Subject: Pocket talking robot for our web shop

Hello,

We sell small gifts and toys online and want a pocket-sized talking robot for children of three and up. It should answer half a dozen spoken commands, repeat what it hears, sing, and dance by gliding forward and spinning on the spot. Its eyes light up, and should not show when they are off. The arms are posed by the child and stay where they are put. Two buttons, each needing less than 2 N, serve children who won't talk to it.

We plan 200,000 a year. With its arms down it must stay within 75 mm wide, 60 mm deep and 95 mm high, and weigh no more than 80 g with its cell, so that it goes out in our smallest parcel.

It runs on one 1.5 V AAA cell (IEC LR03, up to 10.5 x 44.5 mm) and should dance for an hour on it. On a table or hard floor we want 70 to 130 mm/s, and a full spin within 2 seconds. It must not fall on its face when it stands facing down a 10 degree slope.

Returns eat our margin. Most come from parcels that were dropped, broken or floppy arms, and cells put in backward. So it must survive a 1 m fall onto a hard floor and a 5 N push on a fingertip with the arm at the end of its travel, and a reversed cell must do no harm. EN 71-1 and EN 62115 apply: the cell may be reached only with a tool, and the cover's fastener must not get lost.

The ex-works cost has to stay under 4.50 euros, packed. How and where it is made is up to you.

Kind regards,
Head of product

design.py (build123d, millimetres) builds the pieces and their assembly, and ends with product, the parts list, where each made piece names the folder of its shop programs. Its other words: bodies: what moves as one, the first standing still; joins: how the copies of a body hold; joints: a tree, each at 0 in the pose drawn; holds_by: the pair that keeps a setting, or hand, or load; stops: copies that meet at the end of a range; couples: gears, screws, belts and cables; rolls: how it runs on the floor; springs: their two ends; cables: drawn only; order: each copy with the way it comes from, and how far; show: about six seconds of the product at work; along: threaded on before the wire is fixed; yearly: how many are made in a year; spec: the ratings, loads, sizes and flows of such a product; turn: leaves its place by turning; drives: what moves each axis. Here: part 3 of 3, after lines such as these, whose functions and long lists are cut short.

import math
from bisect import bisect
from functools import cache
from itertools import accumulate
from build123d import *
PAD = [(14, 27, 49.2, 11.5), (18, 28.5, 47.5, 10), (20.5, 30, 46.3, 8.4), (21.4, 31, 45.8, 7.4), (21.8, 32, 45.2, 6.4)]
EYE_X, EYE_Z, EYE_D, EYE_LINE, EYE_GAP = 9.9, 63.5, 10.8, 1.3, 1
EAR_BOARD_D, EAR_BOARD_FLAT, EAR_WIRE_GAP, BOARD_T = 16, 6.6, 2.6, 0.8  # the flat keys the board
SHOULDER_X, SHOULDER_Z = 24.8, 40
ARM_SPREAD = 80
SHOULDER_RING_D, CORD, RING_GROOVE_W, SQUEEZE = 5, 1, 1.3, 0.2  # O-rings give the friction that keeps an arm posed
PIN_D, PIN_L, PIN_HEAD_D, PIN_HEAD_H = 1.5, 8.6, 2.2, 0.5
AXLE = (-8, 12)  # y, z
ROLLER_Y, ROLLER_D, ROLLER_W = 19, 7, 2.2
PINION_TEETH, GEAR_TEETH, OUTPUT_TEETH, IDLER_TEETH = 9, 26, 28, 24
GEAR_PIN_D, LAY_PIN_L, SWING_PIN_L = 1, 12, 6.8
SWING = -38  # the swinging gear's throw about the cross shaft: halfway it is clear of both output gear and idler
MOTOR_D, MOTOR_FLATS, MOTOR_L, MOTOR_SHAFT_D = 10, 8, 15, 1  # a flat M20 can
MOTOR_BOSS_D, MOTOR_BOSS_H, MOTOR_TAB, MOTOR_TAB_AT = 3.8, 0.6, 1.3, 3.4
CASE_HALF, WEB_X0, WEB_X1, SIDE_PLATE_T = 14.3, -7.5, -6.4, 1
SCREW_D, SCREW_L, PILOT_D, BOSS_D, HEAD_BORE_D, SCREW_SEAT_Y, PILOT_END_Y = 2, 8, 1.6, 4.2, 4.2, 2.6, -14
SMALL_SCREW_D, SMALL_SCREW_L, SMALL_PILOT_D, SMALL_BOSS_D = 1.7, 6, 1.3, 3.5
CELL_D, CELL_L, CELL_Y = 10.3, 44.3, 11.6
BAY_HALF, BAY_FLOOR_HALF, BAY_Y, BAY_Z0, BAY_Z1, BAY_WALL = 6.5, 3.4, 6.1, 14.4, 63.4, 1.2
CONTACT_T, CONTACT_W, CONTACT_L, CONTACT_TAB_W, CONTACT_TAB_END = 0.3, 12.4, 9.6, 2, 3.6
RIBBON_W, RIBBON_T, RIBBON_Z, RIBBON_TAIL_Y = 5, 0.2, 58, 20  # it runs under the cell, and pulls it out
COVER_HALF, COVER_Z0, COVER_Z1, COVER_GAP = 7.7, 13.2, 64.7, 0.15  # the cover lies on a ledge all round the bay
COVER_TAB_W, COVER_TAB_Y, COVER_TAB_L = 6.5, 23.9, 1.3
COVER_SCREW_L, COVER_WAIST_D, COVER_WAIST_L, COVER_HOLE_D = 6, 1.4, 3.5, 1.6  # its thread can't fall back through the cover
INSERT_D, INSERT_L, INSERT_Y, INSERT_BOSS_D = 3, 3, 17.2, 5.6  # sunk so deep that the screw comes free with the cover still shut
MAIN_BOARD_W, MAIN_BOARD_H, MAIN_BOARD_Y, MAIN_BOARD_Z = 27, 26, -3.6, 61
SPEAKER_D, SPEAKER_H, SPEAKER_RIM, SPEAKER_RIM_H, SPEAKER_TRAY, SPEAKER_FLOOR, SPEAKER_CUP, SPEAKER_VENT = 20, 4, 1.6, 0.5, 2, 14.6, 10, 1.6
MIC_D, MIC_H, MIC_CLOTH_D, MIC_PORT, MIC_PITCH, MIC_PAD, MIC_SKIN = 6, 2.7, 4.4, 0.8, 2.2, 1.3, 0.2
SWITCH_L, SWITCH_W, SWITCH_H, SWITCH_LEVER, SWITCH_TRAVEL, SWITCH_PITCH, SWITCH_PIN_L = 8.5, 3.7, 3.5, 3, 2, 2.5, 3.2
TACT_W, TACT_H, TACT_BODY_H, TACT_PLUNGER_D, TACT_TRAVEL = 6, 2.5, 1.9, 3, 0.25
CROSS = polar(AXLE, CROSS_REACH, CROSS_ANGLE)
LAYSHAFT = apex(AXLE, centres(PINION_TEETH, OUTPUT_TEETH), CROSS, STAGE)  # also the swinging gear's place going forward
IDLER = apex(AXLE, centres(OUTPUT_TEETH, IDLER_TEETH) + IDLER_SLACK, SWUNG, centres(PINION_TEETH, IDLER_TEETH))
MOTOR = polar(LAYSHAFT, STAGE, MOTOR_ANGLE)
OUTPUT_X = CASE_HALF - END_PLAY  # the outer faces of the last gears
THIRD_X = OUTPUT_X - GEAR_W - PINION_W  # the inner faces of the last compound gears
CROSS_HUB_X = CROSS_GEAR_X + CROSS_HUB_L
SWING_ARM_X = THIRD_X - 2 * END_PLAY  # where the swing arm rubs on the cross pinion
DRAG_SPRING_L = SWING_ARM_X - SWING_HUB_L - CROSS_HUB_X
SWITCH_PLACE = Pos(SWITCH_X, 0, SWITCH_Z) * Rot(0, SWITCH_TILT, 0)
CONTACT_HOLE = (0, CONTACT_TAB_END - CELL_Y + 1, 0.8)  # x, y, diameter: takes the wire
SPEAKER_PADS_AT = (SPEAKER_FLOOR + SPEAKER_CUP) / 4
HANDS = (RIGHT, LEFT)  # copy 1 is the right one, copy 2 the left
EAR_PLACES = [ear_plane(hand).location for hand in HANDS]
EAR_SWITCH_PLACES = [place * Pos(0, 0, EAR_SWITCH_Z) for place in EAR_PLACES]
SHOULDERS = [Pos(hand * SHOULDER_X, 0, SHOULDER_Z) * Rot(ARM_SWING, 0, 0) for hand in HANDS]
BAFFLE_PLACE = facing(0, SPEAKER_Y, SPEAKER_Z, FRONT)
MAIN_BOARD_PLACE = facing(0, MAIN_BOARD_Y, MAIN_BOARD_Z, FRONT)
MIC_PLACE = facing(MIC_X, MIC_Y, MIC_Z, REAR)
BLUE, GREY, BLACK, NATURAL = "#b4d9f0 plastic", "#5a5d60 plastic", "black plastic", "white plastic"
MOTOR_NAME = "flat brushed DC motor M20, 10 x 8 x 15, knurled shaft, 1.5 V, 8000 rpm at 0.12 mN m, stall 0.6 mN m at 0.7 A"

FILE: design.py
SPEAKER_NAME = "small loudspeaker 20 x 4, 16 ohm, 0.5 W"
MIC_NAME = "electret microphone capsule 6 x 2.7, solder pads, -42 dB"
SWITCH_NAME = "slide switch SPDT, 8.5 x 3.7, 2 mm travel, notched lever 3, 0.5 A"
TACT_NAME = "tactile switch 6 x 6 x 2.5, surface mount, 1.6 N"
MADE = {
    "Front shell": ("ABS", BLUE), "Rear shell": ("ABS", BLUE), "Battery cover": ("ABS", BLUE),
    "Visor rim": ("ABS", GREY), "Visor": ("PC", "#101018 clear"), "Eye mask": ("ABS", "#050505 plastic"), "Eye diffuser": ("PC", "#9fe2ff plastic"),
    "Headband": ("ABS", GREY), "Ear surround": ("ABS", GREY), "Ear button": ("ABS", BLUE),
    "Knuckle": ("ABS", BLUE), "Right arm": ("ABS", BLUE), "Left arm": ("ABS", BLUE), "Hinge pin": ("cold-heading steel C10C", "nickel"),
    "Wheel": ("ABS", BLACK), "Tyre": ("TPE", "black rubber"), "Hub cap": ("ABS", BLUE), "Tail roller": ("acetal (POM)", "grey plastic"),
    "Gearbox case": ("ABS", BLACK), "Right side plate": ("acetal (POM)", BLACK), "Left side plate": ("acetal (POM)", BLACK),
    "Motor pinion": ("acetal (POM)", NATURAL), "Compound gear": ("acetal (POM)", NATURAL), "Cross gear": ("acetal (POM)", NATURAL), "Cross pinion": ("acetal (POM)", NATURAL),
    "Idler": ("acetal (POM)", NATURAL), "Output gear": ("acetal (POM)", NATURAL),
    "Half axle": ("bolt steel 23MnB4", "nickel"), "Cross shaft": ("cold-heading steel C10C", "nickel"), "Idler pin": ("cold-heading steel C10C", "nickel"),
    "Swing arm": ("acetal (POM)", NATURAL), "Swing pin": ("cold-heading steel C10C", "nickel"), "Drag spring": ("stainless steel 304", "steel"),
    "Main board": ("FR4", "green"), "Ear board": ("FR4", "green"), "Speaker baffle": ("ABS", BLUE), "Microphone sleeve": ("silicone", "black rubber"),
    "Contact plate": ("brass C260", "nickel"), "Plus contact": ("brass C260", "nickel"), "Cell spring": ("spring steel", "nickel"),
}

BOUGHT = {
    "Motor": {"bought": MOTOR_NAME, "material": "steel", "finish": "zinc steel", "grams": 4.2},
    "Motor shaft": {"bought": MOTOR_NAME, "material": "steel", "finish": "steel", "grams": 0.06},
    "Speaker basket": {"bought": SPEAKER_NAME, "material": "zinc steel", "finish": "zinc steel", "grams": 2.4},
    "Speaker cone": {"bought": SPEAKER_NAME, "material": "paper or polyester film", "finish": "black", "grams": 0.08, "flexible": True},
    "Speaker gasket": {"bought": SPEAKER_NAME, "material": "grey board", "finish": "black", "grams": 0.04},
    "Speaker terminals": {"bought": SPEAKER_NAME, "material": "epoxy board with solder pads", "finish": "green", "grams": 0.01},
    "Microphone can": {"bought": MIC_NAME, "material": "aluminium", "finish": "aluminium", "grams": 0.15},
    "Microphone cloth": {"bought": MIC_NAME, "material": "felt", "finish": "black", "grams": 0.002},
    "Microphone board": {"bought": MIC_NAME, "material": "epoxy board", "finish": "green", "grams": 0.02},
    "Microphone terminals": {"bought": MIC_NAME, "material": "tin", "finish": "tin", "grams": 0.008},
    "Power switch": {"bought": SWITCH_NAME, "material": "zinc steel", "finish": "zinc steel", "grams": 0.24},
    "Power switch lever": {"bought": SWITCH_NAME, "material": "pom", "finish": BLACK, "grams": 0.04},
    "Ear switch": {"bought": TACT_NAME, "material": "pa6", "finish": BLACK, "grams": 0.15},
    "Ear switch plunger": {"bought": TACT_NAME, "material": "pom", "finish": "grey plastic", "grams": 0.02},
    "Cell": {"bought": "CELL AAA", "grams": 11.5},
    "Lay pin": {"bought": f"ISO2338 {GEAR_PIN_D}x{LAY_PIN_L}"},
    "Shoulder ring": {"bought": f"ORING {SHOULDER_RING_D}x{CORD}"},
    "Hinge ring": {"bought": f"ORING {PIN_D}x{CORD}"},
    "Shell screw": {"bought": f"TAPPING {SCREW_D}x{SCREW_L}"},
    "Small screw": {"bought": f"TAPPING {SMALL_SCREW_D}x{SMALL_SCREW_L}"},
    "Cover screw": {"bought": f"captive pan head screw M{SCREW_D} x {COVER_SCREW_L}, cross recess, waisted shank", "material": "steel", "finish": "nickel", "grams": 0.2,
                    "threads": [{"male": True, "d": SCREW_D, "pitch": 0.4, "from": [0, 0, -COVER_WAIST_L], "to": [0, 0, -COVER_SCREW_L]}]},
    "Cover insert": {"bought": f"INSERT M{SCREW_D}x{INSERT_L}"},
    "Pull ribbon": {"bought": f"polyester ribbon {RIBBON_W} x {RIBBON_T}, cut to length", "material": "fabric", "finish": "red", "grams": 0.04, "flexible": True},
}
NAMES = ("right", "left")
X, Y, Z = [1, 0, 0], [0, 1, 0], [0, 0, 1]
TO_RIGHT, TO_FRONT, DOWN = [-1, 0, 0], [0, -1, 0], [0, 0, -1]
STAGE_RATIO, OUTPUT_RATIO = GEAR_TEETH / PINION_TEETH, OUTPUT_TEETH / PINION_TEETH
RATIO = STAGE_RATIO**3 * OUTPUT_RATIO
MOTOR_RPM, MOTOR_TORQUE, MOTOR_STALL, EFFICIENCY = 8000, 0.00012, 0.0006, 0.55
SPEED_LEFT, STALL_LEFT = 0.75, 0.7  # the shares that the drops in cell, fuse and bridge leave
WIRE_D, POWER_WIRE_D = 0.6, 0.7  # 30 AWG for signals, 28 AWG for cell, switch and motor

# Solder pads for the wires, in each board's own coordinates
MAIN_PADS = {"supply": [(-11.4, -8.2), (-11.4, -10.6)], "switch": [(-12, -5.6), (-12, -3.2)], "motor": [(4.6, -8.5), (7, -8.5)], "speaker": [(-6.8, -8.5), (-4.4, -8.5)],
             "microphone": [(4.6, 11.5), (7, 11.5)], "right ear": [(-12, 8.5), (-12, 6.1)], "left ear": [(12, 8.5), (12, 6.1)]}
EAR_PADS = [(-1.2, -5), (1.2, -5)]
LEDS = [(x, EYE_Z - MAIN_BOARD_Z) for x in (-EYE_X, EYE_X)]


def spot(place, x=0, y=0, z=0):
    return [round(v, 2) for v in (place * Pos(x, y, z)).position]


def heading(place, x=0, y=0, z=0):
    return [round(v, 4) for v in (place * Pos(x, y, z)).position - place.position]


def wire(colour, *stations, d=WIRE_D):
    """A soldered wire through (point, direction) stations."""
    return {"d": d, "finish": f"{colour} plastic", "through": [["trunk", list(at), list(way)] for at, way in stations]}


def to_pad(name, k):
    return spot(MAIN_BOARD_PLACE, *MAIN_PADS[name][k]), TO_FRONT


def switch_pin(k, way):
    return spot(SWITCH_PLACE, k * SWITCH_PITCH, 0, 0.2 - SWITCH_PIN_L), heading(SWITCH_PLACE, z=way)


def shaft_joint(name, x, centre, on="trunk"):
    return {"name": name, "type": "hinge", "on": on, "moves": name, "at": [x, *centre], "axis": X}


def mesh(follows, drive, ratio, follower, driver):
    return {"follows": follows, "drive": drive, "ratio": -ratio, "between": [follower, driver]}


def put(copies, way=None, travel=30):
    return {"put": copies if isinstance(copies, list) else [copies], **({"from": way, "travel": travel} if way else {})}


def group(name, *steps):
    return {"group": name, "steps": list(steps)}


def ear_steps(k):
    inward = heading(EAR_PLACES[k - 1], z=-1)
    return [group(f"ear board {k}", put(f"Ear board-{k}"), put([f"Ear switch-{k}", f"Ear switch plunger-{k}"], heading(EAR_PLACES[k - 1], z=1), 5)),
            group(f"ear {k}", put(f"Ear surround-{k}"), put(f"Ear button-{k}", inward, 10), put(f"@ear board {k}", inward, 10))]


def wheel_steps(k):
    outward, inward = [HANDS[k - 1], 0, 0], [-HANDS[k - 1], 0, 0]
    return [group(f"axle {k}", put(f"Half axle-{k}"), put(f"Output gear-{k}", inward, 10)),
            group(f"wheel {k}", put(f"Wheel-{k}"), put(f"Tyre-{k}", outward, 8))]


def arm_steps(k):
    hand, place = HANDS[k - 1], SHOULDERS[k - 1]
    return [group(f"limb {k}", put(f"{NAMES[k - 1].title()} arm-1"), put(f"Hinge ring-{k}", heading(place, y=1), 4)),
            group(f"arm {k}", put(f"Knuckle-{k}"), put(f"Shoulder ring-{k}", [-hand, 0, 0], 6), put(f"@limb {k}", [hand, 0, 0], 12), put(f"Hinge pin-{k}", heading(place, y=-1), 12))]


CONTACT_TAB_Y = CELL_Y + CONTACT_HOLE[1]
MOTOR_TAB_X = WEB_X1 + MOTOR_L + MOTOR_TAB

product = {
    "name": "Pocket talking robot",
    "yearly": 200000,
    "pieces": {**{name: {"folder": name.lower().replace(" ", "_"), "material": material, "finish": finish} for name, (material, finish) in MADE.items()}, **BOUGHT},
    "bodies": {
        "trunk": ["Front shell-1", "Rear shell-1"],
        **{f"{side} wheel": [f"{piece}-{k}" for piece in ("Wheel", "Tyre", "Hub cap", "Half axle", "Output gear")] for k, side in enumerate(NAMES, 1)},
        "third gear": ["Compound gear-2"],
        "cross shaft": ["Cross shaft-1", "Cross gear-1", "Cross pinion-1", "Drag spring-1"],
        "first gear": ["Compound gear-1"],
        "rotor": ["Motor shaft-1", "Motor pinion-1"],
        "swing": ["Swing arm-1", "Swing pin-1"],
        "swinging gear": ["Compound gear-3"],
        "idler": ["Idler-1", "Idler pin-1"],
        "tail roller": ["Tail roller-1"],
        **{f"{side} shoulder": [f"{piece}-{k}" for piece in ("Knuckle", "Hinge pin", "Shoulder ring")] for k, side in enumerate(NAMES, 1)},
        **{f"{side} arm": [f"{side.title()} arm-1", f"Hinge ring-{k}"] for k, side in enumerate(NAMES, 1)},
        **{f"{side} ear button": [f"Ear button-{k}", f"Ear switch plunger-{k}"] for k, side in enumerate(NAMES, 1)},
        "power switch": ["Power switch lever-1"],
    },
    "joins": [
        ["Visor rim-1", "Front shell-1", "glue"], ["Speaker baffle-1", "Front shell-1", "glue"], ["Speaker gasket-1", "Speaker baffle-1", "glue"],
        ["Microphone can-1", "Microphone sleeve-1", "press"], ["Microphone sleeve-1", "Rear shell-1", "press"],
        ["Cover insert-1", "Rear shell-1", "press"], ["Pull ribbon-1", "Rear shell-1", "glue"],
        ["Contact plate-1", "Rear shell-1", "glue"], ["Plus contact-1", "Rear shell-1", "glue"], ["Cell spring-1", "Contact plate-1", "solder"],
        ["Hinge pin-3", "Rear shell-1", "press"], ["Swing pin-1", "Swing arm-1", "press"], ["Lay pin-1", "Gearbox case-1", "press"], ["Idler-1", "Idler pin-1", "press"],
        ["Motor pinion-1", "Motor shaft-1", "press"], ["Cross gear-1", "Cross shaft-1", "press"], ["Cross pinion-1", "Cross shaft-1", "press"],
        *[[f"{side.title()} side plate-1", "Gearbox case-1", "press"] for side in NAMES],
        ["Power switch-1", "Headband-1", "glue"], *[[f"Ear surround-{k}", "Headband-1", "glue"] for k in (1, 2)],
        *[[f"{a}-{k}", f"{b}-{k}", how] for k in (1, 2) for a, b, how in (
            ("Output gear", "Half axle", "press"), ("Wheel", "Half axle", "press"), ("Tyre", "Wheel", "press"), ("Hub cap", "Wheel", "glue"),
            ("Hinge pin", "Knuckle", "press"), ("Ear switch", "Ear board", "solder"), ("Ear board", "Ear surround", "glue"))],
    ],
    "joints": [
        *[shaft_joint(f"{side} wheel", hand * CASE_HALF, AXLE) for hand, side in zip(HANDS, NAMES)],
        shaft_joint("third gear", -THIRD_X, LAYSHAFT),
        shaft_joint("cross shaft", 0, CROSS),
        shaft_joint("first gear", WEB_X0, LAYSHAFT),
        shaft_joint("rotor", WEB_X1, MOTOR),
        {**shaft_joint("swing", SWING_ARM_X, CROSS), "range": [SWING, 0], "holds_by": "load"},  # the cross shaft drags it across, and tooth force keeps it at that end of its slot
        shaft_joint("swinging gear", THIRD_X, LAYSHAFT, "swing"),
        shaft_joint("idler", OUTPUT_X, IDLER),
        shaft_joint("tail roller", 0, (ROLLER_Y, ROLLER_D / 2)),
        *[{**shaft_joint(f"{side} shoulder", hand * PAD[-1][0], (0, SHOULDER_Z)), "holds_by": [f"Shoulder ring-{k}", "Front shell-1"]} for k, (hand, side) in enumerate(zip(HANDS, NAMES), 1)],
        *[{"name": f"{side} arm", "type": "hinge", "on": f"{side} shoulder", "moves": f"{side} arm", "at": spot(place), "axis": heading(place, y=-hand), "range": [0, ARM_SPREAD],
           "holds_by": [f"Hinge ring-{k}", f"Knuckle-{k}"]} for k, (hand, side, place) in enumerate(zip(HANDS, NAMES, SHOULDERS), 1)],
        # The dome spring inside each switch returns its button; button and plunger move as one
        *[{"name": f"{side} ear button", "type": "slide", "on": "trunk", "moves": f"{side} ear button", "at": spot(place), "axis": heading(place, z=-1), "range": [0, TACT_TRAVEL], "holds_by": "hand"}
          for side, place in zip(NAMES, EAR_PLACES)],
        {"name": "power switch", "type": "slide", "on": "trunk", "moves": "power switch", "at": spot(SWITCH_PLACE, z=SWITCH_H), "axis": heading(SWITCH_PLACE, x=-1), "range": [0, SWITCH_TRAVEL],
         "holds_by": ["Power switch lever-1", "Power switch-1"]},
    ],
    "stops": [
        *[{"joint": f"{side} arm", "at": at, "between": [f"{side.title()} arm-1", f"Knuckle-{k}"]} for k, side in enumerate(NAMES, 1) for at in (0, ARM_SPREAD)],
        *[{"joint": "swing", "at": at, "between": ["Swing pin-1", "Left side plate-1"]} for at in (0, SWING)],
    ],
    "springs": [{"copy": "Drag spring-1", "from": ["cross shaft", [CROSS_HUB_X, *CROSS]], "to": ["swing", [CROSS_HUB_X + DRAG_SPRING_L, *CROSS]]}],
    # The meshes are those of forward running. As the arm swings, its gear rolls round the cross pinion, leaves the output gear and then enters the idler
    "couples": [
        mesh("third gear", "right wheel", OUTPUT_RATIO, "Compound gear-2", "Output gear-1"),
        mesh("cross shaft", "third gear", STAGE_RATIO, "Cross gear-1", "Compound gear-2"),
        mesh("first gear", "cross shaft", STAGE_RATIO, "Compound gear-1", "Cross gear-1"),
        mesh("rotor", "first gear", STAGE_RATIO, "Motor pinion-1", "Compound gear-1"),
        mesh("swinging gear", "cross shaft", 1 / STAGE_RATIO, "Compound gear-3", "Cross pinion-1"),
        mesh("left wheel", "swinging gear", 1 / OUTPUT_RATIO, "Output gear-2", "Compound gear-3"),
        mesh("idler", "left wheel", OUTPUT_TEETH / IDLER_TEETH, "Idler-1", "Output gear-2"),
    ],
    # One motor turns both wheels. Reversed, it throws the swinging gear onto the idler: the left wheel still rolls ahead and the robot spins.
    "drives": [{"joint": "right wheel", "by": ["Motor-1", "Motor shaft-1"], "rated": round(MOTOR_TORQUE * RATIO * EFFICIENCY, 4), "peak": round(MOTOR_STALL * STALL_LEFT * RATIO * EFFICIENCY, 4),
                "speed": round(6 * MOTOR_RPM * SPEED_LEFT / RATIO)}],
    "rolls": {"along": TO_FRONT, "wheels": [["right wheel", "Tyre-1"], ["left wheel", "Tyre-2"], ["tail roller", "Tail roller-1"]], "driven_by": "right wheel"},
    # Rails: VBAT, 1.5 V from the cell through a self-resetting 0.75 A fuse; 0.4 A when it dances, 1 A at the peaks of a song with the wheels held.
    # +3V3 from the step-up converter, 0.13 A for the loudest tone and 0.22 A at its crests. Only the converter's current, 0.45 A at most, passes the power switch, by the switch pair.
    # Motor: MOSFET bridge on VBAT, its gates driven from +3V3, 0.2 A running and 0.5 A stalled, by the motor pair. Speaker: MOSFET bridge on +3V3, 0.3 W, by the speaker pair.
    # Microphone: biased from +3V3 through an RC filter into the chip's input, by the microphone pair. Ear switches: two pulled-up inputs, by the ear pairs.
    # The eyes' LEDs sit on the main board. The power switch stops everything, as the bridge opens without +3V3; there is no brake, encoder or fan.
    "cables": [
        # The wires to the rear shell have a loop each, so that it can lie on the right of the front one
        wire("red", ((0, CONTACT_TAB_Y, BAY_Z1 - CONTACT_T / 2), TO_FRONT), ((0, 1.8, 60.4), DOWN), ((0, 1.8, 38), DOWN), ((-3.6, 1.8, 34.4), TO_RIGHT), ((-7.2, 1.8, 38), Z),
             ((-9, 1, 48.5), (-0.4, -0.1, 1)), to_pad("supply", 0), d=POWER_WIRE_D),
        wire("black", ((0, CONTACT_TAB_Y, BAY_Z0 + CONTACT_T / 2), TO_RIGHT), ((-5.6, 5.4, 14.7), (-1, 0.5, 0)), ((-10, 12, 15.5), (-0.2, 1, 0.3)), ((-10.5, 18, 22), Z), ((-10, 15.5, 31), (0, -0.4, 1)),
             ((-9.5, 11, 42), (0, -0.3, 1)), ((-10.2, 6, 49), (-0.1, -1, 0.4)), to_pad("supply", 1), d=POWER_WIRE_D),
        *[wire("brown", switch_pin(1 - k, -1), ((-3 - 2.2 * k, 0, 71), (-0.1, 0, -1)), ((-5.5 - 1.6 * k, 0, 62), (-0.4, 0, -1)), ((-9.8, -0.2, 56 + 2.2 * k), (-1, -0.3, -0.5)), to_pad("switch", k), d=POWER_WIRE_D)
          for k in (0, 1)],
        wire("yellow", ((MOTOR_TAB_X, MOTOR[0], MOTOR[1] + MOTOR_TAB_AT), (0, -0.4, 1)), ((9.5, -12.2, 25.5), Z), ((9.5, -12, 29.8), (0, 0.5, 1)), ((9.7, -6.5, 34), (0, 1, 1)), ((5.2, 0, 48), Z),
             to_pad("motor", 0), d=POWER_WIRE_D),
        wire("green", ((MOTOR_TAB_X, MOTOR[0], MOTOR[1] - MOTOR_TAB_AT), (0, -1, 1)), ((9.9, -13.6, 20), Z), ((10, -13.1, 25.5), (0, 0.1, 1)), ((10.6, -12.3, 29.9), (0.1, 0.6, 1)),
             ((10.7, -6.5, 34), (0, 1, 1)), ((7.4, 0, 48), Z), to_pad("motor", 1), d=POWER_WIRE_D),
        *[wire("white", (spot(BAFFLE_PLACE, x, SPEAKER_PADS_AT, -SPEAKER_TRAY - 1.3), Y), ((x - 2, -4, 44), (-0.4, 1, 0.3)), ((MAIN_PADS["speaker"][k][0], -0.3, 49), Z), to_pad("speaker", k)) for k, x in enumerate((-1, 1))],
        *[wire(colour, (spot(MIC_PLACE, x, 0, -0.2), TO_FRONT), ((9.6 + x / 2, 7, 68), DOWN), ((9.6 + x / 2, 7.5, 52), DOWN), ((9.6 + x / 2, 7.5, 37), DOWN), ((9.6 + x / 2, 4.8, 34.2), TO_FRONT),
               ((9.6 + x / 2, 2, 37), Z), ((9.6 + x / 2, 2, 52), Z), ((MAIN_PADS["microphone"][k][0], 1, 68), Z), to_pad("microphone", k))
          for k, (colour, x) in enumerate((("orange", -MIC_PITCH / 2), ("black", MIC_PITCH / 2)))],
        *[wire("blue", (spot(place, hand * x, y, -BOARD_T), heading(place, z=-1)), ((hand * 14.9, x, 62.6), (-hand * 0.5, 0, -1)), ((hand * 11.6, x + 0.5, 60.1), (-hand, 0.2, 0)),
               ((hand * 9, x + 1.1, 63.2), (hand * 0.1, 0, 1)), to_pad(f"{side} ear", 1 - k)) for hand, side, place in zip(HANDS, NAMES, EAR_SWITCH_PLACES) for k, (x, y) in enumerate(EAR_PADS)],
    ],
    "order": [
        *wheel_steps(1), *wheel_steps(2), *arm_steps(1), *arm_steps(2), *ear_steps(1), *ear_steps(2),
        group("motor", put(["Motor-1", "Motor shaft-1"]), put("Motor pinion-1", TO_RIGHT, 5)),
        group("cross shaft", put("Cross shaft-1"), put("Cross gear-1", TO_RIGHT, 15)),
        group("swing arm", put("Swing arm-1"), put("Swing pin-1", X, 5)),
        group("left plate", put("Left side plate-1"), put("Idler pin-1", X, 8), put("Idler-1", TO_RIGHT, 8)),
        # The cross pinion is pressed on while the shaft's other end still stands free on the anvil, and the wheels before they get their caps
        group("gearbox", put("Gearbox case-1"), put("Lay pin-1", TO_RIGHT), put("@motor", X), put("Compound gear-1", TO_RIGHT), put("@cross shaft", TO_RIGHT, 40),
              put("Drag spring-1", X), put("@swing arm", X), put("Cross pinion-1", X),
              put("Compound gear-2", TO_RIGHT), put("@axle 1", TO_RIGHT), put("Right side plate-1", TO_RIGHT), put(["Small screw-1", "Small screw-2"], TO_RIGHT, 10),
              put("Compound gear-3", X), put("@axle 2", X), put("@left plate", X), put(["Small screw-3", "Small screw-4"], X, 10),
              put("@wheel 1", TO_RIGHT, 12), put("@wheel 2", X, 12), put("Hub cap-1", TO_RIGHT, 8), put("Hub cap-2", X, 8)),
        group("headset", put("Headband-1"), put(["Power switch-1", "Power switch lever-1"], heading(SWITCH_PLACE, z=-1), 10), put("@ear 1", DOWN, 25), put("@ear 2", DOWN, 25)),
        group("microphone", put("Microphone sleeve-1"), put([f"Microphone {part}-1" for part in ("can", "cloth", "board", "terminals")], TO_FRONT, 6)),
        group("spring contact", put("Contact plate-1"), put("Cell spring-1", Z, 6)),
        group("back", put("Rear shell-1"), put("Cover insert-1", TO_FRONT), put("@microphone", TO_FRONT), put("@spring contact", Y), put("Plus contact-1", Y), put("Pull ribbon-1", Y),
              put("Tail roller-1", DOWN, 10), put("Hinge pin-3", X, 12)),
        put("Front shell-1"), put("Eye diffuser-1", TO_FRONT), put("Eye mask-1", TO_FRONT), put("Visor-1", TO_FRONT), put("Visor rim-1", TO_FRONT),
        put("Speaker baffle-1", Y), put(["Speaker basket-1", "Speaker cone-1", "Speaker gasket-1", "Speaker terminals-1"], Y),
        put("Main board-1", Y), put(["Small screw-5", "Small screw-6"], Y), put("@gearbox", Y, 35), put("@headset", Y), put("@arm 1", Y), put("@arm 2", Y),
        put("@back", Y, 35), put([f"Shell screw-{k}" for k in (1, 2, 3, 4)], Y, 35),
        put("Cell-1", Y),  # it goes in tilted, pressing its spring down first
        {**put("Battery cover-1", [0, 0.6, 0.8]), "turn": {"at": [0, COVER_TAB_Y + 1.5, COVER_Z0], "axis": TO_RIGHT, "angle": 25}},
        put("Cover screw-1", Y, 10),  # this first time it forms its thread through the cover, and from then on turns free on its waist
    ],
    "show": [
        {"light": True, "move": {"left ear button": TACT_TRAVEL}, "seconds": 0.4},
        {"move": {"left ear button": 0, "right wheel": 300, "right shoulder": -55, "left shoulder": -55}, "seconds": 1.4},
        {"move": {"right arm": 70, "left arm": 70}, "seconds": 0.9},
        {"move": {"right wheel": 600, "right shoulder": -150, "left shoulder": -150, "right arm": 5, "left arm": 5}, "seconds": 1.6},
        {"move": {"right wheel": 900, "right shoulder": 0, "left shoulder": 0, "right arm": 0, "left arm": 0}, "seconds": 1.7},
    ],
    "spec": {"size": [65, 50, 85], "grams": 64.5, "volts": 1.5},
}
